**Robotic zebrafish lure for behaviour experiments**

**Who and why**
- A university behaviour laboratory studies how live zebrafish follow a leader.
- It needs a waterproof robot fish that beats its tail, shows coloured light and is towed by magnets from under the tank.

**Volume and cost**
- 10 lures a year.
- Aim: 400 euros each, tools included.

**Size and looks**
- Fish-shaped, 50 to 70 mm from nose to tail tip, at most 12 mm wide.
- Long axis 20 to 30 mm above the tank floor; nothing higher than 40 mm.
- At most 10 g complete. It must sink and stand by itself.

**Swimming**
- Tail beats at least 20 degrees to each side, at 1 Hz or more.
- Towed at up to 0.3 m/s without tipping.
- Coloured light in the head, visible from both sides.
- 0.38 hours (23 minutes) of steady beating per charge.

**Environment**
- Fresh water at 26 °C, 0.3 m deep, IP68.
- Fish and wet hands touch it. With the foot held, the body must take a sideways push of 1 N.

**Must work with**
- The laboratory's towing carriage: two magnets, 11.5 mm between centres, in line with the heading, opposite poles up.
- Its handheld infrared remotes, on a 36 kHz carrier.
- A 5 V bench supply for charging.

**Use and care**
- Charge, reprogram and switch on without opening the lure.
- Starting it must not strain the drive.
- No live contacts in the water.

## Design

**What 70 × 12 mm has to hold**

The run time sets the energy. A 40 mAh lithium polymer pouch at 3.7 V holds 0.148 Wh, and over 0.38 h that allows 0.39 W. A small two-phase stepper gearmotor with 30 ohm coils, fed in turn at 100 mA, takes 0.1² × 30 = 0.3 W. That leaves 0.09 W for controller, receiver and lights. The pouch is 3.2 mm thick, and a larger one would cost width and mass, so the budget has no reserve, and the run time stays open.

The circuits need more board than the fish has length. With one flat board beside the cell, one flank's circuits would have to move ahead or behind. The smaller flank is 9.6 mm long, and would stretch a 63 mm fish to 72.6 mm. So I fold the electronics round the cell: a head board and a tail board stand in the mid-plane, and a thin board lies on each side of the pouch. Over the parts this stack is 7.6 mm thick, and the body round it is 10.4 mm at its widest.

A single rigid-flex board would do this neatly, but its set-up charge falls on ten lures. The cost aim decides for four flat FR4 boards, joined by three strips of polyimide flat cable. The strips are 0.1 mm thick, fold to a 0.6 mm inner radius, and have their solder lands 1 mm beyond the folds. The joints may stand 0.3 mm over a strip. A 0.6 mm foam pad on each side of the taped pouch therefore keeps them 0.2 mm off the tape.

**Keeping water out of a moving tail**

A shaft through a lip seal costs little torque: 1 N of lip load × 0.3 × 0.5 mm is 0.15 mN·m. But the lip wears, and its first leak reaches the motor. I prefer a closed rubber skin over the whole joint, with no shaft through any seal.

The skin is a 0.5 mm silicone sleeve of Shore 5 A, moulded rather than dipped, because moulding forms an inward lip at the mouth and a catch at the waist, and holds the tail fin. I estimate 0.6 mN·m to bend it at full beat, still to be tested. Water adds little: the fin tip is 22.4 mm from the pivot and peaks at 71 mm/s, which gives about 5 Pa with a drag coefficient of 2. Over 22 × 15 mm, more than the tail's own area, and all taken at the tip, that is under 0.04 mN·m. I specify 2 mN·m for the gearmotor.

I choose a beat of 23 degrees each way at 1.25 Hz. A sine beat peaks at 2π × 1.25 × 23 = 181 degrees a second, against 206 from the drive. The gearmotor's plain bearings carry the tail.

A brass lever on the shaft runs back under the case, rises at 38 degrees and ends in a printed end piece, which snaps behind the sleeve's catch. Two horns on the lever touch the tail board at 25 degrees each way. The controller finds both contacts and takes their middle as zero, so no encoder is needed. A 0.06 mm bronze hairspring grounds the lever.

The sleeve's mouth sits on a printed ring, hooks about 0.3 mm over its front and is bonded with neutral-curing silicone; an acetic grade would corrode the brass contacts. The ring backs the sleeve for at least 1.1 mm behind the body's skirt, so the body mould can pinch the sleeve there to hold the resin back. The gearmotor's case is only latched together. Stiff epoxy paste, 0.2 mm thick, coats the part ahead of the ring and plugs the ring's web before any thin resin comes near.

**A body without a joint**

A two-part shell would need a gasket right round its profile, and a lid that nobody has reason to open daily. I cast the body round the finished skeleton in clear two-part polyurethane elastomer (a casting relative of TPU), mixed and cured cold so that the cell stays cool. The skirt over the sleeve is 0.6 mm thick. The price is that neither cell nor motor can be replaced.

Lights on both faces of the head board shine through the resin. The infrared receiver sits in the forehead, facing up. Brass eyes serve as charging contacts, behind a diode so that they are dead in water. The programming contacts lie on the prongs below the belly, with their supply pad protected in the same way.

To wake the lure by pushing its tail, a finger's 0.5 N at 10 mm would put 5 mN·m on a 2 mN·m gearhead. Instead, a Hall switch high on the right flank starts the regulator when a magnet is held to the back.

**Standing on the floor**

The carriage fixes two magnets 11.5 mm apart. I put 6 × 3 mm magnets under a 17.5 × 6.5 × 1.5 mm steel plate, which also closes the field between their upper poles. A 1.2 mm rod of hard-drawn stainless spring steel joins a brass collar to a fork in the tail board.

At 0.3 m/s, with a drag coefficient of 1 on 150 mm², the drag is 6.8 mN. At 27 mm height it tips with 0.18 mN·m. The lure weighs about 8.5 g and displaces about 5 g, so some 30 mN, taken at the stalk, 8.5 mm from the rear magnet's standing edge, holds it with 0.26 mN·m, before the carriage pulls at all.

A 1 N push at the body's axis acts 16.3 mm above the collar: 16.3 N·mm over the rod's 0.17 mm³ is 96 MPa, easy for carbon fibre. But at the nose the same push also twists the rod: 1 N × 29.4 mm over 0.34 mm³ is 87 MPa, too much to ask of a pultruded rod. Hence the steel, which yields only above 1000 MPa. Bending and twist together load it with √(96² + 3 × 87²) = 179 MPa, and it weighs 0.07 g more than carbon. In the fork, 3.6 × 1.2 mm and filled by the glued rod, the twist makes 29.4 / (0.27 × 3.6 × 1.2²) = 21 MPa of shear, and the push 10.3 / 0.86 = 12 MPa of bending, which FR4 bears.

**Making and joining ten**

Eyes and collar are turned from bar. The lever, plate and film fins are laser cut from flat stock, which needs no tools. Ring and end piece are printed, since their ovals follow the sleeve. Only the sleeve and the body need moulds.

1. Solder the strips while the boards lie flat, and test the circuits.
2. Fit receiver, eyes and motor; fold the boards round the taped cell.
3. Slide on the ring, seal the motor and test that seal for leaks.
4. Bring the lever up from below, add the end piece, ground the lever and try both contacts.
5. Pull on and bond the sleeve with its fin, place the other fins, cast the body.
6. Solder and glue the foot, then glue its rod into the fork.

**Check against the brief**

- Length 63 mm, width 10.4 mm, axis at 27 mm, top at 35.2 mm: met.
- Mass: 8.5 g by estimate, against 10 g; the pieces have yet to be summed and weighed. It sinks. Standing without the carriage is to be tested.
- Beat of 23 degrees at 1.25 Hz: met on paper; the sleeve's torque and the gearmotor's rating are to be tested.
- Towing at 0.3 m/s: straight ahead it stands on paper; turns and the magnets' grip are to be tested. Across the foot the weight holds only 30 mN × 2.8 mm = 0.08 mN·m, so the carriage's pull must be worked out first.
- Carriage spacing, 11.5 mm: met.
- Light on both sides: met.
- 0.38 h per charge: to be tested; the budget has no reserve for the driver's loss or the cell's ageing. The coil current must come down, for which the estimated 0.6 mN·m leaves room.
- IP68 at 0.3 m: to be tested.
- Fish and wet hands: not shown. The bare brass eyes can shed copper and lead, which harm fish, and need gold plating. A finger on the tail can overload the gearhead; what it bears is to be asked of its maker.
- 1 N push: rod and fork take it on paper, above the stalk and at the nose. The glue in the fork and in the collar is to be tested, under the twist from the nose as well.
- Remote at 36 kHz: carrier met; range to be tested, as water absorbs infrared strongly. At 940 nm, usual for remotes, under a thousandth passes 0.27 m of it, so the laboratory must say what range it needs.
- 5 V charging, reprogramming and starting without opening: met. Starting puts no hand load on the drive.
- No live contacts: met for the charging and supply contacts, by the diodes; leakage at the bare signal contacts on the prongs is to be tested.
- 400 euros: not costed, which needs quotes, moulds included; flat boards, printed parts and laser-cut film serve it.

Some weak spots remain. Silicone lets air and vapour through, so the lure must come out and dry between runs. From 15 degrees the sleeve leans lightly on the motor's rounded end, which therefore gets a PTFE lacquer. The dorsal and anal fins stand 0.9 mm off the sleeve, which bulges by 0.6 mm at the stops, so little room is left there.

design.py (build123d, millimetres) builds the pieces and their assembly, and ends with product, the parts list, where each made piece names the folder of its shop programs. Its other words: bodies: what moves as one, the first standing still; joins: how the copies of a body hold; joints: a tree, each at 0 in the pose drawn; flexible: thin and springy; stops: copies that meet at the end of a range; cables: drawn only; order: each copy with the way it comes from, and how far; show: about six seconds of the product at work; slings: cloth or cord fast to two bodies; in_place: wound, tied or threaded where it sits; yearly: how many are made in a year; spec: the ratings, loads, sizes and flows of such a product; drives: what moves each axis. Part 1 of 2:

FILE: design.py
"""Robotic zebrafish lure: a folded board cast in clear resin, with a beating tail, on a magnetic stalk."""

import math
from functools import cache

from build123d import *

# The lure's sizes are measured from where its long axis crosses the stalk's: x to the nose, y to its left, z up.
LENGTH, AXIS_HEIGHT = 63, 27
GLUE_GAP = 0.1

# Body. A row is x, half width, belly, back and fullness of the section (2 is an ellipse). It is full enough to cover the flanks' corners by 0.5
# Its skirt covers the sleeve's joint, and is 0.6 thick, the least that the mould fills
# The skirt ends 1.2 ahead of the ring's rear chamfer, so that the mould has a backed land to pinch the sleeve on
SKIRT_X, MOUTH_X, JOINT_X, NOSE_X = -8, -6, -6.6, 29.4
SKIRT_EDGE = 0.35
BODY_ROWS = [(SKIRT_X, 5.2, -6.5, 6.1, 3.2), (MOUTH_X, 5.2, -6.7, 6.2, 3.2), (-3.5, 5.2, -7.1, 6.2, 3.1), (-1, 5.15, -7.6, 6.2, 3), (3, 5.1, -8.1, 6.2, 2.9),
             (7.5, 5.05, -8.1, 6.1, 2.85), (11, 5, -7.9, 5.8, 2.85), (15, 4.75, -7.3, 5.1, 2.75), (19, 4.4, -6.7, 4.3, 2.6),
             (23, 3.9, -6.1, 3.2, 2.5), (25, 3.45, -5.4, 2.5, 2.4), (27, 2.7, -4.2, 1.7, 2.2), (28.4, 1.8, -2.9, 1.0, 2),
             (29.1, 1.1, -2.0, 0.4, 2), (NOSE_X, 0.3, -1.1, -0.5, 2)]
# Skin over the belly tab, which flares into the belly. A row is z, rear, front, thickness and the radius of its corners.
KEEL_ROWS = [(-10.2, -2.3, 2.35, 2.1, 0.6), (-9.2, -2.3, 3.2, 2.1, 0.7), (-8.2, -2.5, 4.6, 2.4, 0.9), (-7.2, -3.4, 7.2, 3.6, 1.5), (-6.2, -4.2, 10, 5.2, 2.4)]
KEEL_BLEND = 1.5
# The thick front parts of the dorsal and the anal fin
FIN_ROOT_WIDTH, FIN_ROOT_EDGE, FIN_ROOT_END, FIN_ROOT_FOOT = 1, 0.35, -10.4, 4
FIN_ROOT_HEELS = 6.15, -6.45  # behind the skirt they lift off the sleeve, so that the mould shuts on it all round and no resin bears on skin that flexes
DORSAL_ROOT = [(2, 6), (-1, 6.25), (-3.5, 6.65), (-7.8, 7.9), (FIN_ROOT_END, 8.2)]
ANAL_ROOT = [(-4, -6.3), (-6, -7.4), (-8.3, -8.5), (FIN_ROOT_END, -9)]

# Tail sleeve, in rows like the body's
SLEEVE_WALL = 0.5
SLEEVE_BOND, SLEEVE_LIP = 0.05, 0.35  # the line of neutral-curing silicone adhesive on ring and end piece, and the lip that hooks over the ring's front
WAIST_X = -20.4
CATCH_HEIGHT, CATCH_LAND = 0.4, 0.4  # a rib round the inside of the waist, which the end piece snaps in behind
# From 15 degrees either way the stretched wall leans on the case's rounded end, with 0.015 N at the full beat
SLEEVE_ROWS = [(MOUTH_X, 4.6, -6.1, 5.6, 3.2), (-9, 4.6, -5.75, 5.45, 3.2), (-12, 4.65, -5.15, 5.0, 3.4), (-14.5, 4.7, -4.65, 4.55, 3.6), (-16.5, 4.25, -4.2, 4.25, 3.2),
               (-18.5, 3.15, -3.6, 3.95, 2.6), (WAIST_X, 2.15, -3.15, 3.8, 2.3), (-22.3, 1.65, -3.4, 4.2, 2.4), (-24.3, 1.05, -4.5, 5.0, 2.8),
               (-26.2, 0.55, -5.6, 6.0, 3)]
SLEEVE_POCKET_ROWS = [(-22.2, 1.15, -2.3, 3.0, 2.4), (-23.3, 0.8, -1.3, 2.0, 2.2)]  # the pocket behind the waist
SLEEVE_END_X, SLEEVE_END_Z, SLEEVE_END_R = -25.9, 0.4, 9

# Fins of polyester film
FILM = 0.05
TAIL_FIN_EDGE = [(-24.8, 5.1), (-28.7, 7.1), (-32.4, 7.7), (NOSE_X - LENGTH, 7.2), (-33.2, 5.7), (-32.1, 3.8), (-30.2, 0.9), (-29.8, -0.7),
                 (-30.5, -3.5), (-30.5, -6.4), (-29.4, -7.7), (-27.6, -7.0), (-24.6, -4.6)]
# The feet of the dorsal and the anal fin run on from their roots' heels, 0.9 off the sleeve, whose back and belly bulge by 0.6 at the stops
DORSAL_FIN_EDGE = [DORSAL_ROOT[-1], (-12.3, 7.9), (-13.5, 6.8), (-13.3, 5.7)]
ANAL_FIN_EDGE = [ANAL_ROOT[-1], (-12.6, -8.6), (-14.3, -6.6), (-14.8, -5.5)]
FIN_CORNER = 0.5
TAIL_FIN_TONGUE = [(-24, -3), (-24, 3.6)]  # in the sleeve's end
FIN_TONGUE_X, FIN_TONGUE_INSET = -7.6, (1.2, 0.8)  # in the fin roots

RIGID, STRIP = 1.2, 0.1
FLANK = 0.4
# A strip is folded once, square, over a wedge, to an inner radius of six thicknesses. Its solder lands begin 1 mm past the fold
STRIP_RADIUS = 6.5 * STRIP
LAND_CLEAR, LAND_LENGTH = 1, 0.75
LAP = LAND_CLEAR + LAND_LENGTH
SOLDER_HEIGHT = 0.3  # the most that a lap joint may stand over its strip
FACE_Y = RIGID / 2
BOARD_CORNER = 0.5
RELIEF_WIDTH, HEAD_RELIEF, TAIL_RELIEF = 1, 1.3, 0.8
# Head
HEAD_REAR, HEAD_HORN, HEAD_NOSE = 10.8, 10.3, 28.2
HEAD_BACK = [(HEAD_HORN, 5.2), (21, 3.1), (HEAD_NOSE, 0.2)]
HEAD_CHIN = [(HEAD_NOSE, -1.7), (25.8, -4.15), (23, -5.4)]
HEAD_BELLY = (HEAD_HORN, -7.2)
HEAD_HOLE_AT, HEAD_HOLE_D = (25.9, -1.0), 1.9
# Flanks
LEFT_FLANK_X, LEFT_FLANK_Z = (0, 9.6), (-6, 4.5)
RIGHT_FLANK_OUTLINE = [(0, 4.5), (9.6, 4.5), (13.3, 3.3), (13.3, -5.4), (9.6, -6.8), (0, -6.8), (-2.5, -4.3), (-2.5, 2.1)]
# Strips, with the nets that they carry
FRONT_FOLD_Z, FRONT_FOLD_WIDTH, FRONT_FOLD_X = -1, 7.8, 10.05
REAR_FOLD_Z, REAR_FOLD_WIDTH, REAR_FOLD_X = -1, 7.6, -0.25
BRIDGE_X, BRIDGE_WIDTH, BRIDGE_TOP = 4, 6.8, 5.35
FRONT_WAYS, FRONT_PITCH = ["VCHG", "IR", "SCL", "SDA", "+3V0", "VBAT", "GND"], 1
REAR_WAYS, REAR_PITCH = ["OUT3", "OUT4", "OUT2", "OUT1", "LIMIT", "GND", "SWCLK", "SWDIO", "VPROG"], 0.8
BRIDGE_WAYS, BRIDGE_PITCH = ["SWCLK", "SWDIO", "LIMIT", "GND", "IN4", "IN3", "IN2", "IN1", "VBAT", "+3V0", "SDA", "SCL", "IR"], 0.5
# Tail: a spine with an arm over the gearmotor, a stub under it and a forked tab for the stalk
SPINE_FRONT, SPINE_REAR = -0.7, -3
SHOULDER_X = MOUTH_X + 0.3  # the shoulders that the ring stops on stay under the sleeve's lip
SPINE_BACK = [(SPINE_FRONT, 5.4), (SPINE_REAR, 5.3), (SHOULDER_X, 5.1), (SHOULDER_X, 4.6), (JOINT_X, 4.6)]
SPINE_NOTCH_AT = (-1.9, 5.45)
ARM_TOP, ARM_UNDER, LOBE_FRONT, ARM_END_R = 4.2, 3.1, -11.55, 1
ARM_BACK = [(-11.2, ARM_TOP), (-13, 3.8), (-16, 3.05)]
STUB_TOP, STUB_UNDER, STUB_END = -2.5, -4.4, -9.4
STUB_BELLY = [(JOINT_X, -4.9), (SHOULDER_X, -5), (-3.5, -5.9)]
TAB_REAR_Z, TAB_FRONT_Z = -7.5, -9.9
LEDGE_Z, LEDGE_FRONT, LEDGE_LAND = -6.9, 4.3, 0.5
FORK_WIDTH, FORK_SLOT, FORK_ROOT, FORK_END = 3.6, 1.35, -10.3, -16

# Soldered parts, which the resin is cast round. A package is length, width and height over pads and solder.
PACKAGES = {"R0402": (1.6, 0.7, 0.45), "C0402": (1.6, 0.7, 0.6), "C0603": (2.5, 1, 0.85), "SOT-883": (1.15, 0.75, 0.45), "SOD-882": (1.15, 0.75, 0.45),
            "SC-70-5": (2.75, 2.15, 1.25), "WSON-1.5": (2, 1.65, 1.05), "WSON-2": (2.3, 2.2, 1.05), "DFN-1.5": (2.3, 1.65, 1.05), "DFN-3x2": (3.85, 2.15, 1.05),
            "QFN-16": (3.8, 3.8, 1.05), "QFN-36": (6.8, 6.8, 1.05), "LED-3010": (4.1, 2.55, 0.9), "X2SON-4": (1.9, 1.2, 0.6)}
HEAD_RIGHT_PARTS = {"D1": ("LED-3010", 18.8, -3.45, 0), "U1": ("DFN-1.5", 18, -0.55, 0), "C2": ("C0402", 20.1, -0.9, 90),
                    "U3": ("WSON-1.5", 14.7, -1.65, 0), "Q1": ("SOT-883", 15.6, -5.65, 180), "Q2": ("SOT-883", 14, -5.75, 0)}
HEAD_LEFT_PARTS = {"D2": ("LED-3010", 18.8, -3.45, 0), "U2": ("DFN-1.5", 15.1, -3.6, 0), "C3": ("C0402", 13.2, -3.6, 90),
                   "C1": ("C0402", 18.9, -1.35, 180), "R1": ("R0402", 16.9, -1.0, 0),
                   "R2": ("R0402", 13.5, 2.2, 0), "C4": ("C0402", 13.5, 1.1, 180), "R3": ("R0402", 13.5, -0.6, 0)}
LEFT_FLANK_PARTS = {"U1": ("QFN-16", 4.5, 0.5, 180), "C1": ("C0603", 1.7, -5, 0), "C2": ("C0402", 7.1, 0.3, 270),
                    "R1": ("R0402", 4.4, 3.85, 180), "R2": ("R0402", 6.4, 3.85, 180), "R3": ("R0402", 4.6, -2.9, 180), "R4": ("R0402", 4.6, -3.9, 180),
                    "D1": ("SOD-882", 8.4, 3.4, 180), "D2": ("SOD-882", 8.2, 1.9, 180), "U2": ("DFN-3x2", 7.2, -3.78, 270),
                    "C3": ("C0402", 7.7, -1.1, 180), "C4": ("C0402", 8.95, -2.8, 270), "R5": ("R0402", 4.8, -5.1, 0), "D3": ("SOD-882", 2.9, -3.4, 270),
                    "R6": ("R0402", 1.4, -0.5, 0), "R7": ("R0402", 1.4, 1.5, 180)}
# U4 is the Hall switch that wakes the lure. It lies high on the right flank, far from the foot's magnets and the stepper's rotor
RIGHT_FLANK_PARTS = {"U1": ("QFN-36", 3.7, -1.1, 90), "C1": ("C0402", 1.3, -5.22, 180), "C2": ("C0402", 4.2, -5.22, 180), "C3": ("C0402", 3.7, -6.16, 0),
                     "C4": ("C0402", 7.82, 1.4, 270), "C5": ("C0402", 0.6, 3.02, 180),
                     "R1": ("R0402", -0.42, -3.7, 270), "R2": ("R0402", -0.9, -2.25, 180), "R3": ("R0402", -0.9, -1.25, 180), "R4": ("R0402", -0.9, 1.1, 270),
                     "U2": ("WSON-2", 10.6, 0.85, 0), "C6": ("C0603", 10.55, -1.2, 0), "C7": ("C0402", 10.9, 2.62, 180), "Q1": ("SOT-883", 9.1, 2.65, 0),
                     "U4": ("X2SON-4", 7.15, 3.3, 180), "C9": ("C0402", 9.2, 3.65, 0), "R5": ("R0402", 12.55, 0, 90), "R6": ("R0402", 12.55, 1.92, 90),
                     "U3": ("SC-70-5", 10.62, -3.65, 270), "C8": ("C0402", 12.55, -3.65, 90), "R7": ("R0402", 8.7, -4.3, 270), "R8": ("R0402", 8.35, -1.6, 270),
                     "R9": ("R0402", 6.2, -5.22, 180), "R10": ("R0402", 6.2, -6.17, 0)}

# The edge of its terrace is folded back, and it lies between the flanks
CELL_X, CELL_Z, CELL_THICK, CELL_EDGE = (-0.2, 10), (-6.2, 4.8), 3.2, 1
TERRACE_END, TERRACE_THICK = 13.2, 0.6
CELL_TABS = [(14.5, 0.75), (14.5, -3.9)]
CELL_TAB_SIZE, CELL_TAB_HEIGHT, CELL_TAB_CORNER, CELL_TAB_SLOPE = 2.2, 0.7, 0.5, 12
# The tabs lie bare on the head, ahead of the cell's protection. No other net's copper lies under them or their solder, from this far behind the terrace's end
CELL_TAB_CLEAR = 1
CELL_MIDDLE = (sum(CELL_X) / 2, 0, sum(CELL_Z) / 2)
# A turn of polyimide tape covers the pouch opposite the strips' joints. A foam pad on each side holds the flank off it, whatever the cell's thickness,
# so that the highest joint stays 0.2 off the tape, and gives when the pouch swells, by 0.125 a side
TAPE_THICK, TAPE_WIDTH = 0.06, 8
PAD_SIZE, PAD_Z = (4, 7, 0.6), -1.2
TAPED_Y = CELL_THICK / 2 + TAPE_THICK
FLANK_Y = TAPED_Y + PAD_SIZE[2]

# The strips' middle lines: the folds' in x and y, the bridge's in y and z
ON_RIGID, ON_FLANK, ON_TOP = FACE_Y + STRIP / 2, FLANK_Y - STRIP / 2, BRIDGE_TOP - STRIP / 2
FOLD_REACH = STRIP_RADIUS + LAP
FRONT_FOLD, REAR_FOLD = ([(x + way * FOLD_REACH, ON_RIGID), (x, ON_RIGID), (x, ON_FLANK), (x - way * FOLD_REACH, ON_FLANK)]
                         for x, way in ((FRONT_FOLD_X, 1), (REAR_FOLD_X, -1)))
BRIDGE_END = ON_TOP - FOLD_REACH
BRIDGE = [(-ON_FLANK, BRIDGE_END), (-ON_FLANK, ON_TOP), (ON_FLANK, ON_TOP), (ON_FLANK, BRIDGE_END)]

# Infrared receiver, glued in the notch of the forehead. Its contacts wrap round the edge that overhangs the board, and are soldered in that corner
RECEIVER_AT, RECEIVER_TILT = (18.2, 2.5), 14
RECEIVER_SIZE, RECEIVER_EDGE, RECEIVER_PLAY = (6.8, 3, 2.3), 0.4, 0.15
RECEIVER_CONTACTS, RECEIVER_PITCH = 4, 1.27
CONTACT_WIDTH, CONTACT_THICK, CONTACT_RISE, CONTACT_FILLET = 0.5, 0.1, 1, 1.2
LENS_D, LENS_PITCH, LENS_DEPTH = 1.8, 2.8, 0.1

# Eyes, which are the charging contacts
EYE_AT = (22.9, -0.5)
EYE_LENGTH, EYE_D, EYE_RIB_D, EYE_ROOT_D = 3.45, 2.3, 2.6, 2
EYE_RIB, EYE_GROOVE, EYE_GROOVES, EYE_CHAMFER = 0.25, 0.6, 3, 0.15
EYE_RIBBED = EYE_RIB + EYE_GROOVES * (EYE_RIB + EYE_GROOVE)

# Gearmotor, measured from its shaft, with z = 0 on the face that the shaft leaves
PIVOT_X, MOTOR_Z = -11.2, -2.2
MOTOR_SKEW = 6  # it is turned about its shaft so far that its narrow end lies in the middle of the sleeve
SWING, STOP = 23, 25  # the full beat, and where a horn meets its pad, degrees each way
MOTOR_REAR, MOTOR_FRONT, MOTOR_FLAT_SIDE, MOTOR_BOWED_SIDE = -5, 8, -2.8, 3.5
MOTOR_BOW = [(MOTOR_REAR, 1.8), (3.4, MOTOR_BOWED_SIDE), (MOTOR_FRONT, 3)]
MOTOR_TOP, MOTOR_STEP_TOP, MOTOR_FOOT, MOTOR_FOOT_X = 5.2, 3.9, 0.2, 2.8
MOTOR_CORNER, MOTOR_EDGE = 0.7, 0.6  # the rim of its step is dressed to the same radius, polished, and given a dry film of PTFE lacquer
LATCH_X, LATCH_Z, LATCH_SIZE = (-3.9, 6.5), 2.3, (0.3, 0.15, 1.6)
TERMINAL_X, TERMINAL_Y, TERMINAL_SIZE = (-1.2, -3.3), 0.7, (0.9, 0.6, 0.15)
SHAFT_D, SHAFT_OUT, SHAFT_IN, SHAFT_PLAY, SHAFT_CHAMFER = 1, 1.5, 2, 0.04, 0.1
SHAFT_FLAT = 0.35  # from the axis
LOBE_UNDER = MOTOR_Z + MOTOR_STEP_TOP + TERMINAL_SIZE[2]

# The gearmotor's case is only latched. A non-sag paste of epoxy, too stiff to creep into its seams, coats all of it that stands ahead of the ring
# and fills the ring's web round case, board and wire. It is cured, and tried for leaks at 0.2 bar, before the sleeve goes on
SEAL_COAT = 0.2

# Ring
RING_LENGTH, RING_WEB, RING_LEAD_IN = 2.9, 1, 0.3
RING_WINDOW_Y = (-3.4, 3.35)  # the gearmotor's sides, with a glue line
HORN_ROOM_Z, HORN_ROOM_SIZE, HORN_ROOM_CORNER = -4.2, (4.7, 3), 0.6  # behind the web

# The lever's ground wire: enamelled spring bronze, sealed into a notch of the ring, and wound under the hub as a hairspring, which a full swing strains by 0.09 %
WIRE_D, WIRE_WAY, WIRE_Z, WIRE_PAD_X = 0.06, 0.3, -3.95, -5
HAIRSPRING_TURNS, HAIRSPRING_RADII = 2.25, (1.5, 0.8)

# Tail lever of sheet, measured like the gearmotor; a horn meets the board just past the full beat. Inside the sleeve
LEVER_THICK, LEVER_TOP, LEVER_BORE_PLAY = 1, -0.2, 0.05
LEVER_UNDER = LEVER_TOP - LEVER_THICK
HUB_FRONT, HUB_SHOULDER = 1.2, 0.7
HORN_REACH, HORN_TIP, HORN_RAKE, HORN_FILLET = 2, 0.55, 0.3, 0.3
HORN_Y = (FACE_Y + HORN_REACH * math.sin(math.radians(STOP))) / math.cos(math.radians(STOP))
BLADE_WIDTH, BLADE_ROOT_X, TONGUE_WIDTH = 1.5, -4.2, 0.9
KNEE_X, KNEE_RADIUS, KNEE_ANGLE = -5, 1, 38
RISE_LENGTH, TONGUE_LENGTH = 5.5, 2.2
KNEE_AXIS = Axis((KNEE_X, 0, LEVER_TOP + KNEE_RADIUS), (0, 1, 0))
RISE_PLACE = Location(KNEE_AXIS.position, (0, KNEE_ANGLE, 0)) * Location((0, 0, -KNEE_RADIUS - LEVER_THICK))
SOCKET_LEAD_IN = 0.15

# Stalk and foot
MAGNET_D, MAGNET_HEIGHT, MAGNET_EDGE = 6, 3, 0.2
PLATE_LENGTH, PLATE_WIDTH, PLATE_THICK, PLATE_CORNER = 17.5, 6.5, 1.5, 1
MAGNET_PITCH = PLATE_LENGTH - MAGNET_D  # one under each end, opposite poles down
COLLAR_D, COLLAR_HEIGHT, COLLAR_CONE, COLLAR_TOP_D = 2.6, 6.2, 1.3, 1.9
BEAD_D, BEAD_LAND, BEAD_RUN = 2.85, 0.2, 0.35
SPIGOT_D, SPIGOT_LENGTH, SPIGOT_HOLE, SPIGOT_CHAMFER = 1.8, 1.4, 2, 0.2
STALK_HOLE, COLLAR_LEAD_IN = 1.25, 0.12
STALK_D, STALK_LENGTH, STALK_TIP_R = 1.2, 10, 0.55
PLATE_TOP = MAGNET_HEIGHT + PLATE_THICK
STALK_FOOT = AXIS_HEIGHT + FORK_ROOT - STALK_LENGTH

# Where the pieces stand in the lure
LURE = Location((0, 0, AXIS_HEIGHT))
RIGID_PLACE = Location((0, FACE_Y, 0), (90, 0, 0))
FIN_PLACE = Location((0, FILM / 2, 0), (90, 0, 0))
RIGHT_PLACE = Location((0, -FLANK_Y, 0), (90, 0, 0))
LEFT_PLACE = Location((0, FLANK_Y, 0), (90, 180, 0))
FRONT_FOLD_PLACE = Location((0, 0, FRONT_FOLD_Z))
REAR_FOLD_PLACE = Location((0, 0, REAR_FOLD_Z))
BRIDGE_PLACE = Location((BRIDGE_X, 0, 0))
TAPE_PLACE = Location(CELL_MIDDLE)
PAD_PLACES = [Location((CELL_MIDDLE[0], side * TAPED_Y, PAD_Z), (-90 * side, 0, 0)) for side in (-1, 1)]
RECEIVER_PLACE = Location((RECEIVER_AT[0], 0, RECEIVER_AT[1]), (0, RECEIVER_TILT, 0))
EYE_PLACES = [Location((EYE_AT[0], side * FACE_Y, EYE_AT[1]), (-90 * side, 0, 0)) for side in (-1, 1)]
SHAFT_PLACE = Location((PIVOT_X, 0, MOTOR_Z))
MOTOR_PLACE = SHAFT_PLACE * Rotation(0, 0, -MOTOR_SKEW)

ON_BASE = (Align.CENTER, Align.CENTER, Align.MIN)
ACROSS = (-10, 10)


def section(x, half, belly, back, fullness):
    """The oval across the fish at x."""
    mid, high = (back + belly) / 2, (back - belly) / 2
    edges = []
    for way in (1, -1):
        turns = [(math.cos(k * math.pi / 12), math.sin(k * math.pi / 12)) for k in range(13)]
        swell = [(abs(c) ** fullness + abs(s) ** fullness) ** (-1 / fullness) for c, s in turns]
        points = [Vector(x, way * half * c * r, mid + way * high * s * r) for (c, s), r in zip(turns, swell)]
        ends = [Vector(0, 0, k * way * high * math.pi / 12) for k in (1, -1)]
        edges.append(Edge.make_spline(points, ends, parameters=list(range(13)), scale=False))
    return Face(Wire(edges))


def sections(rows, count):
    """Ovals at even steps, on curves that pass through the rows and never overshoot them."""
    steps = [math.hypot(b[0] - a[0], max(abs(v - u) for u, v in zip(a[1:4], b[1:4]))) for a, b in zip(rows, rows[1:])]
    rates = [[(v - u) / h for u, v in zip(a, b)] for a, b, h in zip(rows, rows[1:], steps)]
    slopes = [rates[0], *([2 * p * q / (p + q) if p * q > 0 else 0 for p, q in zip(a, b)] for a, b in zip(rates, rates[1:])), rates[-1]]
    ovals = []
    for i in range(count):
        s, k = i * sum(steps) / (count - 1), 0
        while k < len(steps) - 1 and s > steps[k]:
            s, k = s - steps[k], k + 1
        t, h = s / steps[k], steps[k]
        ovals.append(section(*((1 + 2 * t) * (1 - t) ** 2 * a + t * (1 - t) ** 2 * h * p + t * t * (3 - 2 * t) * b + t * t * (t - 1) * h * q
                               for a, b, p, q in zip(rows[k], rows[k + 1], slopes[k], slopes[k + 1]))))
    return ovals


def between(x, y, z):
    """A box from its limits along each axis."""
    x, y, z = sorted(x), sorted(y), sorted(z)
    return Solid.make_box(x[1] - x[0], y[1] - y[0], z[1] - z[0], Plane((x[0], y[0], z[0])))


def corners(sketch, points):
    """The sketch's vertices at these points."""
    return [v for v in sketch.vertices() if any(math.dist((v.X, v.Y), point) < 1e-6 for point in points)]


def make_head_board():
    length, _, height = RECEIVER_SIZE
    with BuildPart() as board:
        with BuildSketch():
            with BuildLine():
                Line(HEAD_BELLY, HEAD_CHIN[-1])
                ThreePointArc(*reversed(HEAD_CHIN))
                Line(HEAD_CHIN[0], HEAD_BACK[-1])
                ThreePointArc(*reversed(HEAD_BACK))
                Line(HEAD_BACK[0], HEAD_BELLY)
            make_face()
            with Locations(Location(RECEIVER_AT, -RECEIVER_TILT)):
                with Locations((0, -height / 2)):
                    RectangleRounded(length + 2 * RECEIVER_PLAY, 2 * height, BOARD_CORNER, align=(Align.CENTER, Align.MIN), mode=Mode.SUBTRACT)
            with Locations((HEAD_REAR, FRONT_FOLD_Z)):
                Rectangle(2 * HEAD_RELIEF, FRONT_FOLD_WIDTH + RELIEF_WIDTH, align=(Align.MAX, Align.CENTER), mode=Mode.SUBTRACT)
                with GridLocations(0, FRONT_FOLD_WIDTH + RELIEF_WIDTH, 1, 2):
                    SlotOverall(2 * HEAD_RELIEF, RELIEF_WIDTH, mode=Mode.SUBTRACT)
            with Locations(HEAD_HOLE_AT):
                Circle(HEAD_HOLE_D / 2, mode=Mode.SUBTRACT)
        extrude(amount=RIGID)
    return board.part


def make_tail_board():
    half = FORK_WIDTH / 2
    arm = [*SPINE_BACK, (JOINT_X, ARM_TOP), *ARM_BACK, (ARM_BACK[-1][0], LOBE_UNDER), (LOBE_FRONT, LOBE_UNDER)]
    notch = [(LOBE_FRONT, ARM_UNDER), (SPINE_REAR, ARM_UNDER), (SPINE_REAR, STUB_TOP)]
    stub = [(STUB_END, STUB_TOP), (STUB_END, STUB_UNDER), (JOINT_X, STUB_UNDER), *STUB_BELLY]
    fork = [(-half, TAB_REAR_Z), (-half, FORK_END), (half, FORK_END), (half, TAB_FRONT_Z)]
    ledge = [(LEDGE_FRONT, LEDGE_Z - LEDGE_LAND), (LEDGE_FRONT, LEDGE_Z), (SPINE_FRONT, LEDGE_Z)]
    with BuildPart() as board:
        with BuildSketch() as outline:
            Polygon(*arm, *notch, *stub, *fork, *ledge, align=None)
            fillet(corners(outline, [*notch, fork[0], fork[-1], ledge[-1]]), BOARD_CORNER)
            fillet(corners(outline, ARM_BACK[-1:]), ARM_END_R)
            with Locations(SPINE_NOTCH_AT):
                Circle(BOARD_CORNER, mode=Mode.SUBTRACT)
            with Locations((SPINE_FRONT, REAR_FOLD_Z)):
                with GridLocations(0, REAR_FOLD_WIDTH + RELIEF_WIDTH, 1, 2):
                    SlotOverall(2 * TAIL_RELIEF, RELIEF_WIDTH, mode=Mode.SUBTRACT)
            with Locations((0, FORK_END)):
                SlotOverall(2 * (FORK_ROOT - FORK_END), FORK_SLOT, rotation=90, mode=Mode.SUBTRACT)
        extrude(amount=RIGID)
    return board.part


def make_left_flank_board():
    """Seen from the fish's left, so its x runs toward the tail."""
    with BuildPart() as board:
        with BuildSketch() as outline:
            with Locations((-LEFT_FLANK_X[1], LEFT_FLANK_Z[0])):
                Rectangle(LEFT_FLANK_X[1] - LEFT_FLANK_X[0], LEFT_FLANK_Z[1] - LEFT_FLANK_Z[0], align=Align.MIN)
            chamfer(outline.vertices().group_by(Axis.Y)[0], BOARD_CORNER)
        extrude(amount=FLANK)
    return board.part


def make_right_flank_board():
    with BuildPart() as board:
        with BuildSketch():
            Polygon(*reversed(RIGHT_FLANK_OUTLINE), align=None)
        extrude(amount=FLANK)
    return board.part


def folded_strip(path, width, plane, ways, pitch):
    """A flex strip along a path with rounded folds. At both ends each way has its solder, on the inner side of the nearest fold."""
    with BuildPart() as strip:
        with BuildSketch(plane):
            with BuildLine():
                FilletPolyline(*path, radius=STRIP_RADIUS)
            trace(line_width=STRIP)
        extrude(amount=width / 2, both=True)
        for end, fold, far in (map(Vector, path[:3]), map(Vector, path[::-1][:3])):
            along, inward = (fold - end).normalized(), (far - fold).normalized()
            with BuildSketch(*[plane.offset(pitch * (k - (len(ways) - 1) / 2)) for k in range(len(ways))]):
                with BuildLine():
                    crown = ThreePointArc(end, end + along * LAND_LENGTH / 2 + inward * (STRIP / 2 + SOLDER_HEIGHT), end + along * LAND_LENGTH)
                    Line(crown @ 1, crown @ 0)
                make_face()
            extrude(amount=pitch / 4, both=True)
    return strip.part


def make_front_flex_strip():
    return folded_strip(FRONT_FOLD, FRONT_FOLD_WIDTH, Plane.XY, FRONT_WAYS, FRONT_PITCH)


def make_rear_flex_strip():
    return folded_strip(REAR_FOLD, REAR_FOLD_WIDTH, Plane.XY, REAR_WAYS, REAR_PITCH)


def make_flex_bridge():
    return folded_strip(BRIDGE, BRIDGE_WIDTH, Plane.YZ, BRIDGE_WAYS, BRIDGE_PITCH)


def make_cell():
    """The pouch, its sealed terrace, and its two tabs under their solder."""
    half = CELL_THICK / 2
    with BuildPart() as cell:
        add(between(CELL_X, (-half, half), CELL_Z))
        fillet(cell.edges(), CELL_EDGE)
        add(between((CELL_X[1] - 2 * CELL_EDGE, TERRACE_END), (-FACE_Y, -FACE_Y - TERRACE_THICK), (CELL_Z[0] + CELL_EDGE, CELL_Z[1] - 2 * CELL_EDGE)))
        with BuildSketch(Plane.XZ.offset(FACE_Y)):
            with Locations(*[(x - CELL_TAB_SIZE / 2, z) for x, z in CELL_TABS]):
                Rectangle(CELL_TAB_SIZE / 2, CELL_TAB_SIZE / 2)
        extrude(amount=TERRACE_THICK / 2)
        with BuildSketch(Plane.XZ.offset(FACE_Y)):
            with Locations(*CELL_TABS):
                RectangleRounded(CELL_TAB_SIZE, CELL_TAB_SIZE, CELL_TAB_CORNER)
        extrude(amount=CELL_TAB_HEIGHT, taper=CELL_TAB_SLOPE)
    return cell.part


def pouch_section(tape=0.0):
    """Across the pouch, bare or in its tape."""
    return RectangleRounded(CELL_THICK + 2 * tape, CELL_Z[1] - CELL_Z[0] + 2 * tape, CELL_EDGE + tape).face()


def make_cell_tape():
    outside, inside = pouch_section(TAPE_THICK), pouch_section()
    with BuildPart() as tape:
        with BuildSketch(Plane.YZ):
            add(outside)
            add(inside, mode=Mode.SUBTRACT)
        extrude(amount=TAPE_WIDTH / 2, both=True)
    return tape.part


def make_cell_pad():
    with BuildPart() as pad:
        Box(*PAD_SIZE, align=ON_BASE)
    return pad.part


def make_infrared_receiver():
    """The case, its four contacts, and their fillets of solder."""
    length, width, height = RECEIVER_SIZE
    with BuildPart() as receiver:
        Box(length, width, height)
        chamfer(receiver.edges().group_by(Axis.Z)[-1] + receiver.edges().filter_by(Axis.Y).group_by(Axis.Z)[0], RECEIVER_EDGE)
        with Locations((0, 0, height / 2 - LENS_DEPTH)):
            with GridLocations(LENS_PITCH, 0, 2, 1):
                Cylinder(LENS_D / 2, LENS_DEPTH, align=ON_BASE, mode=Mode.SUBTRACT)
        side, under = width / 2, -height / 2
        for k in range(RECEIVER_CONTACTS):
            with BuildSketch(Plane.YZ.offset(RECEIVER_PITCH * (k - (RECEIVER_CONTACTS - 1) / 2))):
                Polygon((FACE_Y, under + CONTACT_RISE), (FACE_Y, under - CONTACT_FILLET), (FACE_Y + CONTACT_THICK, under - CONTACT_FILLET),
                        (side + CONTACT_THICK, under - CONTACT_THICK), (side + CONTACT_THICK, under + CONTACT_RISE), align=None)
            extrude(amount=CONTACT_WIDTH / 2, both=True)
    return receiver.part


def make_eye_contact():
    with BuildPart() as eye:
        with BuildSketch(Plane.XZ):
            Rectangle(EYE_D / 2, EYE_LENGTH, align=Align.MIN)
            Rectangle(EYE_RIB_D / 2, EYE_RIBBED, align=Align.MIN)
            with Locations(*[(EYE_ROOT_D / 2, EYE_RIB + k * (EYE_RIB + EYE_GROOVE)) for k in range(EYE_GROOVES)]):
                Rectangle(EYE_RIB_D, EYE_GROOVE, align=Align.MIN, mode=Mode.SUBTRACT)
        revolve(axis=Axis.Z)
        chamfer(eye.edges().group_by(Axis.Z)[-1], EYE_CHAMFER)
    return eye.part


def motor_block(foot=MOTOR_FOOT, top=MOTOR_TOP, coat=0.0):
    """The gearmotor's case between two levels, bare or in a coat."""
    with BuildPart() as block:
        with BuildSketch(Plane.XY.offset(-foot - coat)) as plan:
            with BuildLine():
                ThreePointArc(*MOTOR_BOW)
                Polyline(MOTOR_BOW[-1], (MOTOR_FRONT, MOTOR_FLAT_SIDE), (MOTOR_REAR, MOTOR_FLAT_SIDE), MOTOR_BOW[0])
            make_face()
            fillet(plan.vertices(), MOTOR_CORNER)
            if coat:
                offset(amount=coat)
        extrude(amount=foot + top + 2 * coat, dir=(0, 0, 1))
        fillet(block.edges().group_by(Axis.Z)[0] + block.edges().group_by(Axis.Z)[-1], MOTOR_EDGE + coat)
    return block.part


def make_gearmotor():
    with BuildPart() as case:
        add(motor_block())
        add(between((2 * MOTOR_REAR, 0), ACROSS, ACROSS), mode=Mode.SUBTRACT)
        add(motor_block(0, MOTOR_STEP_TOP) & between((2 * MOTOR_REAR, 0), ACROSS, ACROSS))
        add(between((2 * MOTOR_REAR, MOTOR_FOOT_X), ACROSS, (-2 * MOTOR_FOOT, 0)), mode=Mode.SUBTRACT)
        with Locations(*[(x, MOTOR_FLAT_SIDE, LATCH_Z) for x in LATCH_X]):
            Box(*LATCH_SIZE, align=(Align.CENTER, Align.MIN, Align.CENTER), mode=Mode.SUBTRACT)
        with Locations(Rotation(0, 0, MOTOR_SKEW)):
            with Locations(*[(x, side * TERMINAL_Y, MOTOR_STEP_TOP) for x in TERMINAL_X for side in (1, -1)]):
                Box(*TERMINAL_SIZE, align=ON_BASE)
        Cylinder((SHAFT_D + SHAFT_PLAY) / 2, SHAFT_IN, align=ON_BASE, mode=Mode.SUBTRACT)
    return case.part


def make_gearmotor_shaft():
    with BuildPart() as shaft:
        with Locations((0, 0, -SHAFT_OUT)):
            Cylinder(SHAFT_D / 2, SHAFT_OUT + SHAFT_IN - SHAFT_PLAY, align=ON_BASE)
        chamfer(shaft.edges().group_by(Axis.Z)[0], SHAFT_CHAMFER)
        add(between((SHAFT_FLAT, SHAFT_D), ACROSS, (-2 * SHAFT_OUT, LEVER_TOP)), mode=Mode.SUBTRACT)
    return shaft.part


@cache
def sleeve_former():
    """The sleeve's outside, as a solid."""
    with BuildPart() as former:
        loft(sections(SLEEVE_ROWS, 24))
        with BuildSketch(Plane.XZ):
            with Locations((SLEEVE_END_X + SLEEVE_END_R, SLEEVE_END_Z)):
                Circle(SLEEVE_END_R)
                Rectangle(2 * SLEEVE_END_R, 2 * SLEEVE_END_R, align=(Align.MIN, Align.CENTER))
        extrude(amount=SLEEVE_END_R, both=True, mode=Mode.INTERSECT)
    return former.part


@cache
def sleeve_room(play=0.0):
    """The sleeve's inside behind its lip, less a play all round."""
    rows = []
    for k, (x, half, belly, back, fullness) in enumerate(row for row in SLEEVE_ROWS if row[0] >= WAIST_X):
        a, b = SLEEVE_ROWS[max(k - 1, 0)], SLEEVE_ROWS[k + 1]
        side, under, over = (SLEEVE_WALL * math.hypot(1, (b[i] - a[i]) / (b[0] - a[0])) for i in (1, 2, 3))
        rows.append((x, half - side, belly + under, back - over, fullness))
    with BuildPart() as room:
        loft(sections([(x, half - play, belly + play, back - play, fullness) for x, half, belly, back, fullness in [*rows, *SLEEVE_POCKET_ROWS]], 24))
        split(bisect_by=Plane.YZ.offset(JOINT_X + SLEEVE_BOND - play), keep=Keep.BOTTOM)
    return room.part


def sleeve_core():
    """The sleeve's inside, less the catch: a rib with a square face to the end piece and a ramp to the mouth."""
    ahead, waist = [row for row in SLEEVE_ROWS if row[0] >= WAIST_X][-2:]
    _, half, belly, back, fullness = waist
    inset, face = SLEEVE_WALL + SLEEVE_BOND + CATCH_HEIGHT, WAIST_X + SLEEVE_BOND
    opening = [section(x, half - inset, belly + inset, back - inset, fullness) for x in (face, face + CATCH_LAND)]
    with BuildPart() as catch:
        add(between((face, ahead[0]), ACROSS, ACROSS))
        loft([*opening, section(*ahead)], ruled=True, mode=Mode.SUBTRACT)
    return sleeve_room() - catch.part


def sleeve_mouth():
    """The opening inside the lip, from the ring's front to 1 mm out of the sleeve."""
    _, half, belly, back, fullness = SLEEVE_ROWS[0]
    inset = SLEEVE_WALL + SLEEVE_LIP
    return Solid.extrude(section(JOINT_X, half - inset, belly + inset, back - inset, fullness), (MOUTH_X - JOINT_X + 1, 0, 0))


def ring_window():
    """The opening in the ring's front, for the gearmotor, the board and the ground wire."""
    with BuildSketch(Plane.YZ.offset(JOINT_X)) as window:
        with Locations((RING_WINDOW_Y[0], MOTOR_Z - MOTOR_FOOT - GLUE_GAP)):
            RectangleRounded(RING_WINDOW_Y[1] - RING_WINDOW_Y[0], MOTOR_FOOT + MOTOR_TOP + 2 * GLUE_GAP, MOTOR_EDGE + GLUE_GAP, align=Align.MIN)
        with Locations((0, (ARM_TOP + STUB_UNDER) / 2)):
            Rectangle(RIGID + 2 * GLUE_GAP, ARM_TOP - STUB_UNDER + 2 * GLUE_GAP)
        with Locations((FACE_Y + GLUE_GAP, WIRE_Z)):
            Circle(WIRE_WAY / 2)
    return window.sketch


def make_ring():
    """Carries the sleeve's mouth and seats the gearmotor; its web keeps the resin from the lever."""
    rear, window = JOINT_X - RING_LENGTH, ring_window()
    with BuildPart() as ring:
        add(sleeve_room(SLEEVE_BOND))
        split(bisect_by=Plane.YZ.offset(rear), keep=Keep.TOP)
        chamfer(ring.faces().sort_by(Axis.X)[0].edges(), RING_LEAD_IN)
        extrude(window, -RING_LENGTH, mode=Mode.SUBTRACT)
        with BuildSketch(Plane.YZ.offset(JOINT_X - RING_WEB)):
            with Locations((0, HORN_ROOM_Z)):
                RectangleRounded(*HORN_ROOM_SIZE, HORN_ROOM_CORNER, align=(Align.CENTER, Align.MIN))
        extrude(amount=-RING_LENGTH, mode=Mode.SUBTRACT)
        # Two notches let the horns come up from below
        for side in (1, -1):
            add(between((rear, PIVOT_X + HORN_REACH + GLUE_GAP), (side * (HORN_Y - GLUE_GAP), side * HORN_ROOM_SIZE[0] / 2), (ACROSS[0], MOTOR_Z)), mode=Mode.SUBTRACT)
    return ring.part


def motor_coat():
    """The gearmotor's front in its coat of epoxy, which also fills the board's notch."""
    case = MOTOR_PLACE * motor_block(coat=SEAL_COAT)
    with BuildPart() as coat:
        add(case)
        add(between((JOINT_X, SPINE_REAR), (-FACE_Y, FACE_Y), (STUB_TOP, ARM_UNDER)))
        split(bisect_by=Plane.YZ.offset(JOINT_X), keep=Keep.TOP)
    return coat.part


def make_motor_seal():
    """The coat on the gearmotor's front, in one with the plug in the ring's web."""
    coat, window, inside = motor_coat(), ring_window(), [MOTOR_PLACE * make_gearmotor(), RIGID_PLACE * make_tail_board()]
    with BuildPart() as seal:
        add(coat)
        extrude(window, -RING_WEB)
        add(inside, mode=Mode.SUBTRACT)
        with BuildSketch(Plane.YZ.offset(JOINT_X)):
            with Locations((FACE_Y + GLUE_GAP, WIRE_Z)):
                Circle(WIRE_D / 2)
        extrude(amount=-RING_WEB, mode=Mode.SUBTRACT)
    return seal.part


def lever_hub():
    """The lever's level part from above: two horns, the hub with the shaft's flatted bore, and the blade as far as the knee."""
    left = [(HUB_FRONT, HORN_Y), (HORN_REACH, HORN_Y), (HORN_REACH - HORN_RAKE, HORN_Y + HORN_TIP), (0, HORN_Y + HUB_SHOULDER),
            (BLADE_ROOT_X, BLADE_WIDTH / 2), (KNEE_X, BLADE_WIDTH / 2)]
    right = [(x, -y) for x, y in reversed(left)]
    with BuildSketch() as hub:
        Polygon(*left, *right, align=None)
        fillet(corners(hub, [left[0], right[-1]]), HORN_FILLET)
        with BuildSketch(mode=Mode.SUBTRACT):
            Circle(SHAFT_D / 2 + LEVER_BORE_PLAY)
            with Locations((SHAFT_FLAT + LEVER_BORE_PLAY, 0)):
                Rectangle(SHAFT_D, 2 * SHAFT_D, align=(Align.MIN, Align.CENTER), mode=Mode.SUBTRACT)
    return hub.sketch


def lever_rise():
    """The blade behind the knee, in its own plane; it narrows to the tongue."""
    left = [(0, BLADE_WIDTH / 2), (TONGUE_LENGTH - RISE_LENGTH, TONGUE_WIDTH / 2), (-RISE_LENGTH, TONGUE_WIDTH / 2)]
    with BuildSketch() as rise:
        Polygon(*left, *[(x, -y) for x, y in reversed(left)], align=None)
    return rise.sketch


def make_tail_lever():
    hub, rise = Pos(Z=LEVER_UNDER) * lever_hub(), RISE_PLACE * lever_rise()
    with BuildPart() as lever:
        extrude(hub, LEVER_THICK)
        revolve(lever.faces().sort_by(Axis.X)[0], KNEE_AXIS, KNEE_ANGLE)
        extrude(rise, LEVER_THICK)
    return lever.part


def make_end_piece():
    """Fills the sleeve behind its waist, with a slanted socket for the lever's tongue."""
    with BuildPart() as end:
        add(sleeve_room(SLEEVE_BOND))
        split(bisect_by=Plane.YZ.offset(WAIST_X), keep=Keep.BOTTOM)
        with Locations(SHAFT_PLACE * RISE_PLACE * Pos(-RISE_LENGTH / 2, 0, LEVER_THICK / 2)):
            Box(RISE_LENGTH, TONGUE_WIDTH + 2 * GLUE_GAP, LEVER_THICK + 2 * GLUE_GAP, mode=Mode.SUBTRACT)
        chamfer(end.faces().sort_by(Axis.X)[-1].inner_wires().edges(), SOCKET_LEAD_IN)
    return end.part


def make_tail_fin():
    with BuildPart() as fin:
        with BuildSketch():
            with BuildLine():
                Spline(*TAIL_FIN_EDGE)
                Polyline(TAIL_FIN_EDGE[-1], *TAIL_FIN_TONGUE, TAIL_FIN_EDGE[0])
            make_face()
        extrude(amount=FILM, dir=(0, 0, 1))
    return fin.part


def rooted_fin(edge, heel):
    """A fin whose foot stands clear of the sleeve, and whose tongue lies in the body's fin root, level with its heel."""
    tongue = [(x, edge[0][1] - math.copysign(inset, heel)) for x, inset in zip((FIN_TONGUE_X, FIN_ROOT_END), FIN_TONGUE_INSET)]
    with BuildPart() as fin:
        with BuildSketch() as outline:
            with BuildLine():
                Spline(*edge)
                Polyline(edge[-1], (FIN_ROOT_END, heel), (FIN_TONGUE_X, heel), *tongue, edge[0])
            make_face()
            fillet(corners(outline, edge[-1:]), FIN_CORNER)
        extrude(amount=FILM, dir=(0, 0, 1))
    return fin.part

def make_dorsal_fin():
    return rooted_fin(DORSAL_FIN_EDGE, FIN_ROOT_HEELS[0])


def make_anal_fin():
    return rooted_fin(ANAL_FIN_EDGE, FIN_ROOT_HEELS[1])


def make_tail_sleeve():
    core = sleeve_core()
    with BuildPart() as sleeve:
        add(sleeve_former())
        add(core, mode=Mode.SUBTRACT)
        add(sleeve_mouth(), mode=Mode.SUBTRACT)
        add(FIN_PLACE * make_tail_fin(), mode=Mode.SUBTRACT)
    return sleeve.part


@cache
def body_skin():
    """The body's outside, with its keel and fin roots."""
    with BuildPart() as skin:
        loft(sections(BODY_ROWS, 34))
        fillet(skin.faces().sort_by(Axis.X)[0].edges(), SKIRT_EDGE)
        for z, rear, front, thick, corner in KEEL_ROWS:
            with BuildSketch(Plane.XY.offset(z)):
                with Locations(((rear + front) / 2, 0)):
                    RectangleRounded(front - rear, thick, corner)
        loft()
        fillet(skin.edges(Select.NEW), KEEL_BLEND)
        for crest, heel, foot in zip((DORSAL_ROOT, ANAL_ROOT), FIN_ROOT_HEELS, (FIN_ROOT_FOOT, -FIN_ROOT_FOOT)):
            with BuildPart() as root:
                with BuildSketch(Plane.XZ):
                    with BuildLine():
                        Spline(*crest)
                        Polyline(crest[-1], (FIN_ROOT_END, heel), (SKIRT_X, heel), (SKIRT_X, foot), (crest[0][0], foot), crest[0])
                    make_face()
                extrude(amount=FIN_ROOT_WIDTH / 2, both=True)
                fillet([edge for edge in root.edges().filter_by(GeomType.BSPLINE) if abs(edge.center().Y) > FILM], FIN_ROOT_EDGE)
    return skin.part


def soldered_parts():
    """The room that the parts take on the boards' faces."""
    faces = [(HEAD_RIGHT_PARTS, -FACE_Y), (HEAD_LEFT_PARTS, FACE_Y), (RIGHT_FLANK_PARTS, -FLANK_Y - FLANK), (LEFT_FLANK_PARTS, FLANK_Y + FLANK)]
    with BuildPart() as rooms:
        for parts, y in faces:
            for package, x, z, turn in parts.values():
                with Locations(Plane((x, y, z), x_dir=(1, 0, 0), z_dir=(0, y, 0))):
                    Box(*PACKAGES[package], rotation=(0, 0, turn), align=ON_BASE)
    return rooms.part


def skeleton():
    """All that the resin is cast round, with the glue that fills the room round the taped cell, its pads and the solder joints between the flanks."""
    boards = [RIGID_PLACE * make_head_board(), RIGID_PLACE * make_tail_board(), LEFT_PLACE * make_left_flank_board(), RIGHT_PLACE * make_right_flank_board()]
    strips = [FRONT_FOLD_PLACE * make_front_flex_strip(), REAR_FOLD_PLACE * make_rear_flex_strip(), BRIDGE_PLACE * make_flex_bridge()]
    units = [make_cell(), RECEIVER_PLACE * make_infrared_receiver(), *[place * make_eye_contact() for place in EYE_PLACES], motor_coat()]
    fins = [FIN_PLACE * make_dorsal_fin(), FIN_PLACE * make_anal_fin()]
    wire = Solid.make_cylinder(WIRE_WAY / 2, WIRE_PAD_X - JOINT_X + WIRE_WAY, Plane((JOINT_X, FACE_Y + GLUE_GAP, WIRE_Z), z_dir=(1, 0, 0)))
    rear, front = REAR_FOLD_X - STRIP / 2, FRONT_FOLD_X + STRIP / 2
    taped = Solid.extrude(Pos(rear, 0, CELL_MIDDLE[2]) * (Plane.YZ * pouch_section(TAPE_THICK)), (front - rear, 0, 0))
    glue = taped + between((rear, front), (-FLANK_Y, FLANK_Y), LEFT_FLANK_Z)
    return [sleeve_former() - sleeve_mouth(), *boards, *strips, *units, *fins, wire, glue, soldered_parts()]


def make_body():
    inserts = skeleton()
    with BuildPart() as body:
        add(body_skin())
        for insert in inserts:
            add(insert, mode=Mode.SUBTRACT)
    return body.part


def make_stalk():
    with BuildPart() as stalk:
        Cylinder(STALK_D / 2, STALK_LENGTH, align=ON_BASE)
        fillet(stalk.edges().group_by(Axis.Z)[-1], STALK_TIP_R)
    return stalk.part


def make_collar():
    bead = COLLAR_HEIGHT - COLLAR_CONE
    with BuildPart() as collar:
        with BuildSketch(Plane.XZ):
            Polygon((0, -SPIGOT_LENGTH), (SPIGOT_D / 2, -SPIGOT_LENGTH), (SPIGOT_D / 2, 0), (COLLAR_D / 2, 0),
                    (COLLAR_D / 2, bead - BEAD_LAND - BEAD_RUN), (BEAD_D / 2, bead - BEAD_LAND), (BEAD_D / 2, bead),
                    (COLLAR_TOP_D / 2, COLLAR_HEIGHT), (0, COLLAR_HEIGHT), align=None)
        revolve(axis=Axis.Z)
        chamfer(collar.edges().group_by(Axis.Z)[0], SPIGOT_CHAMFER)
        with Locations((0, 0, STALK_FOOT - PLATE_TOP)):
            Cylinder(STALK_HOLE / 2, COLLAR_HEIGHT, align=ON_BASE, mode=Mode.SUBTRACT)
        chamfer(collar.edges().group_by(Axis.Z)[-1].sort_by(SortBy.RADIUS)[0], COLLAR_LEAD_IN)
    return collar.part


def make_base_plate():
    with BuildPart() as plate:
        with BuildSketch():
            RectangleRounded(PLATE_LENGTH, PLATE_WIDTH, PLATE_CORNER)
            Circle(SPIGOT_HOLE / 2, mode=Mode.SUBTRACT)
        extrude(amount=PLATE_THICK)
    return plate.part


def make_magnet():
    with BuildPart() as magnet:
        Cylinder(MAGNET_D / 2, MAGNET_HEIGHT, align=ON_BASE)
        fillet(magnet.edges().filter_by(GeomType.CIRCLE), MAGNET_EDGE)
    return magnet.part


def cores(path, plane, ways, pitch, nets):
    """The copper cores of these nets in a flex strip, as cables. The first way lies furthest along the plane's normal."""
    cables = []
    for net in nets:
        core = plane.offset(pitch * ((len(ways) - 1) / 2 - ways.index(net))) * Wire(FilletPolyline(*path, radius=STRIP_RADIUS).edges())
        places = [(core @ (k / 12), core % (k / 12)) for k in range(13)]
        cables.append({"d": STRIP, "finish": "copper", "through": [["body", [round(v, 3) for v in point], [round(v, 3) for v in way]] for point, way in places]})
    return cables


def ground_wire():
    """From its pad along the stub and through the ring, then in a spiral round the shaft's end, up to the lever's underside."""
    y, z = FACE_Y + GLUE_GAP, AXIS_HEIGHT + WIRE_Z
    way = [["body", [WIRE_PAD_X, FACE_Y + WIRE_D / 2, z], [-1, 0, 0]], *(["body", [x, y, z], [-1, 0, 0]] for x in (JOINT_X, STUB_END))]
    quarters, (outer, inner), top = round(4 * HAIRSPRING_TURNS), HAIRSPRING_RADII, AXIS_HEIGHT + MOTOR_Z + LEVER_UNDER - WIRE_D / 2
    for k in range(quarters + 1):
        radius, (c, s) = outer + (inner - outer) * k / quarters, [(0, 1), (-1, 0), (0, -1), (1, 0)][k % 4]
        way.append(["body" if 2 * k < quarters else "tail", [round(PIVOT_X + radius * c, 3), round(radius * s, 3), top if k == quarters else z], [-s, c, 0]])
    return {"d": WIRE_D, "finish": "bronze", "through": way}


if __name__ == "__main__":
    assembly = Compound(children=[
        LURE * make_body(),  # Body-1
        LURE * RIGID_PLACE * make_head_board(),  # Head board-1
        LURE * RIGID_PLACE * make_tail_board(),  # Tail board-1
        LURE * LEFT_PLACE * make_left_flank_board(),  # Left flank board-1
        LURE * RIGHT_PLACE * make_right_flank_board(),  # Right flank board-1
        LURE * FRONT_FOLD_PLACE * make_front_flex_strip(),  # Front flex strip-1
        LURE * REAR_FOLD_PLACE * make_rear_flex_strip(),  # Rear flex strip-1
        LURE * BRIDGE_PLACE * make_flex_bridge(),  # Flex bridge-1
        LURE * make_cell(),  # Cell-1
        LURE * TAPE_PLACE * make_cell_tape(),  # Cell tape-1
        *[LURE * place * make_cell_pad() for place in PAD_PLACES],  # Cell pad
        LURE * RECEIVER_PLACE * make_infrared_receiver(),  # Infrared receiver-1
        *[LURE * place * make_eye_contact() for place in EYE_PLACES],  # Eye contact
        LURE * MOTOR_PLACE * make_gearmotor(),  # Gearmotor-1
        LURE * SHAFT_PLACE * make_gearmotor_shaft(),  # Gearmotor shaft-1
        LURE * make_ring(),  # Ring-1
        LURE * make_motor_seal(),  # Motor seal-1
        LURE * SHAFT_PLACE * make_tail_lever(),  # Tail lever-1
        LURE * make_end_piece(),  # End piece-1
        LURE * make_tail_sleeve(),  # Tail sleeve-1
        LURE * FIN_PLACE * make_tail_fin(),  # Tail fin-1
        LURE * FIN_PLACE * make_dorsal_fin(),  # Dorsal fin-1
        LURE * FIN_PLACE * make_anal_fin(),  # Anal fin-1
        Location((0, 0, STALK_FOOT)) * make_stalk(),  # Stalk-1
        Location((0, 0, PLATE_TOP)) * make_collar(),  # Collar-1
        Location((0, 0, MAGNET_HEIGHT)) * make_base_plate(),  # Base plate-1
        *[Location((side * MAGNET_PITCH / 2, 0, 0)) * make_magnet() for side in (-1, 1)],  # Magnet
    ])

GEARMOTOR = "micro stepper gearmotor MF03G, two-phase, 3 V, 2 mNm"
PIVOT = [PIVOT_X, 0, AXIS_HEIGHT + MOTOR_Z]
FLEX = "polyimide flat cable by the metre, 0.1 thick, {} ways at {} mm, cut to length and stripped bare at both ends"
product = {
    "name": "Robotic zebrafish lure (robot fish for a freshwater aquarium)",
    "yearly": 10,
    "pieces": {
        "Body": {"folder": "body", "material": "TPU", "finish": "clear"},
        "Head board": {"folder": "head_board", "material": "FR4", "finish": "#0f8a66 plastic"},
        "Tail board": {"folder": "tail_board", "material": "FR4", "finish": "#0f8a66 plastic"},
        "Left flank board": {"folder": "left_flank", "material": "FR4", "finish": "#1c6b58 plastic"},
        "Right flank board": {"folder": "right_flank", "material": "FR4", "finish": "#1c6b58 plastic"},
        "Front flex strip": {"bought": FLEX.format(len(FRONT_WAYS), FRONT_PITCH), "material": "polyimide", "finish": "#9a6a30 plastic", "grams": 0.01, "flexible": True},
        "Rear flex strip": {"bought": FLEX.format(len(REAR_WAYS), REAR_PITCH), "material": "polyimide", "finish": "#9a6a30 plastic", "grams": 0.01, "flexible": True},
        "Flex bridge": {"bought": FLEX.format(len(BRIDGE_WAYS), BRIDGE_PITCH), "material": "polyimide", "finish": "#9a6a30 plastic", "grams": 0.01, "flexible": True},
        "Cell": {"bought": "lithium polymer pouch cell, 3.7 V 40 mAh (0.148 Wh), 3.2 x 11 x 16 mm over its tabs", "finish": "aluminium", "grams": 0.9},
        "Cell tape": {"bought": f"self-adhesive polyimide tape {TAPE_THICK} x {TAPE_WIDTH} mm, one turn", "material": "polyimide", "finish": "#c89a28 plastic", "grams": 0.02, "flexible": True},
        "Cell pad": {"bought": "double-sided closed-cell acrylic foam tape {2} x {0} mm, cut {1} long".format(*PAD_SIZE), "material": "foam", "finish": "grey foam", "grams": 0.01},
        "Infrared receiver": {"bought": "infrared receiver TSOP75436W, 36 kHz, 3 V", "finish": "#2c2c32 plastic", "grams": 0.07},
        "Eye contact": {"folder": "eye", "material": "brass C360", "finish": "brass"},
        "Gearmotor": {"bought": GEARMOTOR, "finish": "black plastic", "grams": 0.9},
        "Gearmotor shaft": {"bought": GEARMOTOR, "finish": "stainless steel", "grams": 0.02},
        "Ring": {"folder": "ring", "material": "resin", "finish": "#303030 plastic"},
        "Motor seal": {"bought": "non-sag paste of two-part epoxy resin, cold-curing", "material": "epoxy resin", "finish": "black plastic", "grams": 0.03},
        "Tail lever": {"folder": "tail_lever", "material": "brass C260", "finish": "brass"},
        "End piece": {"folder": "end_piece", "material": "resin", "finish": "#e8e0d0 plastic"},
        "Tail sleeve": {"folder": "tail_sleeve", "material": "silicone", "finish": "translucent #dcc088 rubber", "flexible": True},
        "Tail fin": {"folder": "tail_fin", "material": "PET", "finish": "clear", "flexible": True},
        "Dorsal fin": {"folder": "dorsal_fin", "material": "PET", "finish": "clear", "flexible": True},
        "Anal fin": {"folder": "anal_fin", "material": "PET", "finish": "clear", "flexible": True},
        # Stalk and magnets are bought bare, and painted with the finished foot
        "Stalk": {"bought": "hard-drawn stainless spring steel wire 1.4310, straightened, 1.2 x 10", "material": "stainless steel", "finish": "white paint", "grams": 0.09},
        "Collar": {"folder": "collar", "material": "brass C360", "finish": "white paint"},
        "Base plate": {"folder": "base_plate", "material": "mild steel S235", "finish": "white paint"},
        "Magnet": {"bought": "MAGNET 6x3", "finish": "white paint"},
    },
    "bodies": {"body": ["Body-1"], "tail": ["Gearmotor shaft-1", "Tail lever-1", "End piece-1", "Tail sleeve-1", "Tail fin-1"]},
    "joins": [
        ["Eye contact-1", "Head board-1", "solder"], ["Eye contact-2", "Head board-1", "solder"], ["Infrared receiver-1", "Head board-1", "solder"],
        ["Infrared receiver-1", "Head board-1", "glue"],
        ["Front flex strip-1", "Head board-1", "solder"], ["Front flex strip-1", "Left flank board-1", "solder"],
        ["Rear flex strip-1", "Tail board-1", "solder"], ["Rear flex strip-1", "Left flank board-1", "solder"],
        ["Flex bridge-1", "Left flank board-1", "solder"], ["Flex bridge-1", "Right flank board-1", "solder"],
        ["Cell-1", "Head board-1", "solder"], ["Cell tape-1", "Cell-1", "glue"], ["Cell pad-1", "Cell tape-1", "glue"], ["Cell pad-2", "Cell tape-1", "glue"],
        ["Cell pad-1", "Right flank board-1", "glue"], ["Cell pad-2", "Left flank board-1", "glue"],
        # Behind the ring the same epoxy fills the slit over the gearmotor, and coats its terminals and the arm's end
        ["Gearmotor-1", "Tail board-1", "solder"], ["Gearmotor-1", "Tail board-1", "glue"], ["Ring-1", "Tail board-1", "glue"], ["Ring-1", "Gearmotor-1", "glue"],
        *[["Motor seal-1", copy, "glue"] for copy in ("Gearmotor-1", "Tail board-1", "Ring-1")],
        ["Tail lever-1", "Gearmotor shaft-1", "glue"], ["End piece-1", "Tail lever-1", "glue"],
        # The seal: the sleeve is bonded to the primed ring with neutral-curing (alkoxy) RTV silicone, its lip hooks over the ring's front, and the body is cast over both
        ["Tail sleeve-1", "Ring-1", "glue"], ["Body-1", "Tail sleeve-1", "overmould"],
        # The primed end piece snaps in behind the sleeve's catch, into neutral-curing (alkoxy) RTV silicone that is laid in the washed pocket first
        ["Tail sleeve-1", "End piece-1", "snap"], ["Tail sleeve-1", "End piece-1", "glue"],
        ["Tail sleeve-1", "Tail fin-1", "overmould"],
        *[["Body-1", copy, "overmould"] for copy in ("Head board-1", "Tail board-1", "Dorsal fin-1", "Anal fin-1")],
        # The stalk is glued to the slot's walls only; a clip with four spring pins reaches the programming pads on the prongs' faces from the sides
        ["Stalk-1", "Tail board-1", "glue"], ["Stalk-1", "Collar-1", "glue"], ["Collar-1", "Base plate-1", "solder"],
        ["Magnet-1", "Base plate-1", "glue"], ["Magnet-2", "Base plate-1", "glue"],
    ],
    "joints": [{"name": "tail", "type": "hinge", "on": "body", "moves": "tail", "at": PIVOT, "axis": [0, 0, 1], "range": [-STOP, STOP]}],
    "slings": [["Tail sleeve-1", "body", "tail"]],
    "stops": [{"joint": "tail", "at": end, "between": ["Tail lever-1", "Tail board-1"]} for end in (-STOP, STOP)],
    # The stepper runs open loop, and slips above its torque. It finds both stops, takes their middle as zero, and beats within SWING
    "drives": [{"joint": "tail", "by": ["Gearmotor-1", "Gearmotor shaft-1"], "rated": 0.002, "peak": 0.002, "speed": 206, "brake": False}],
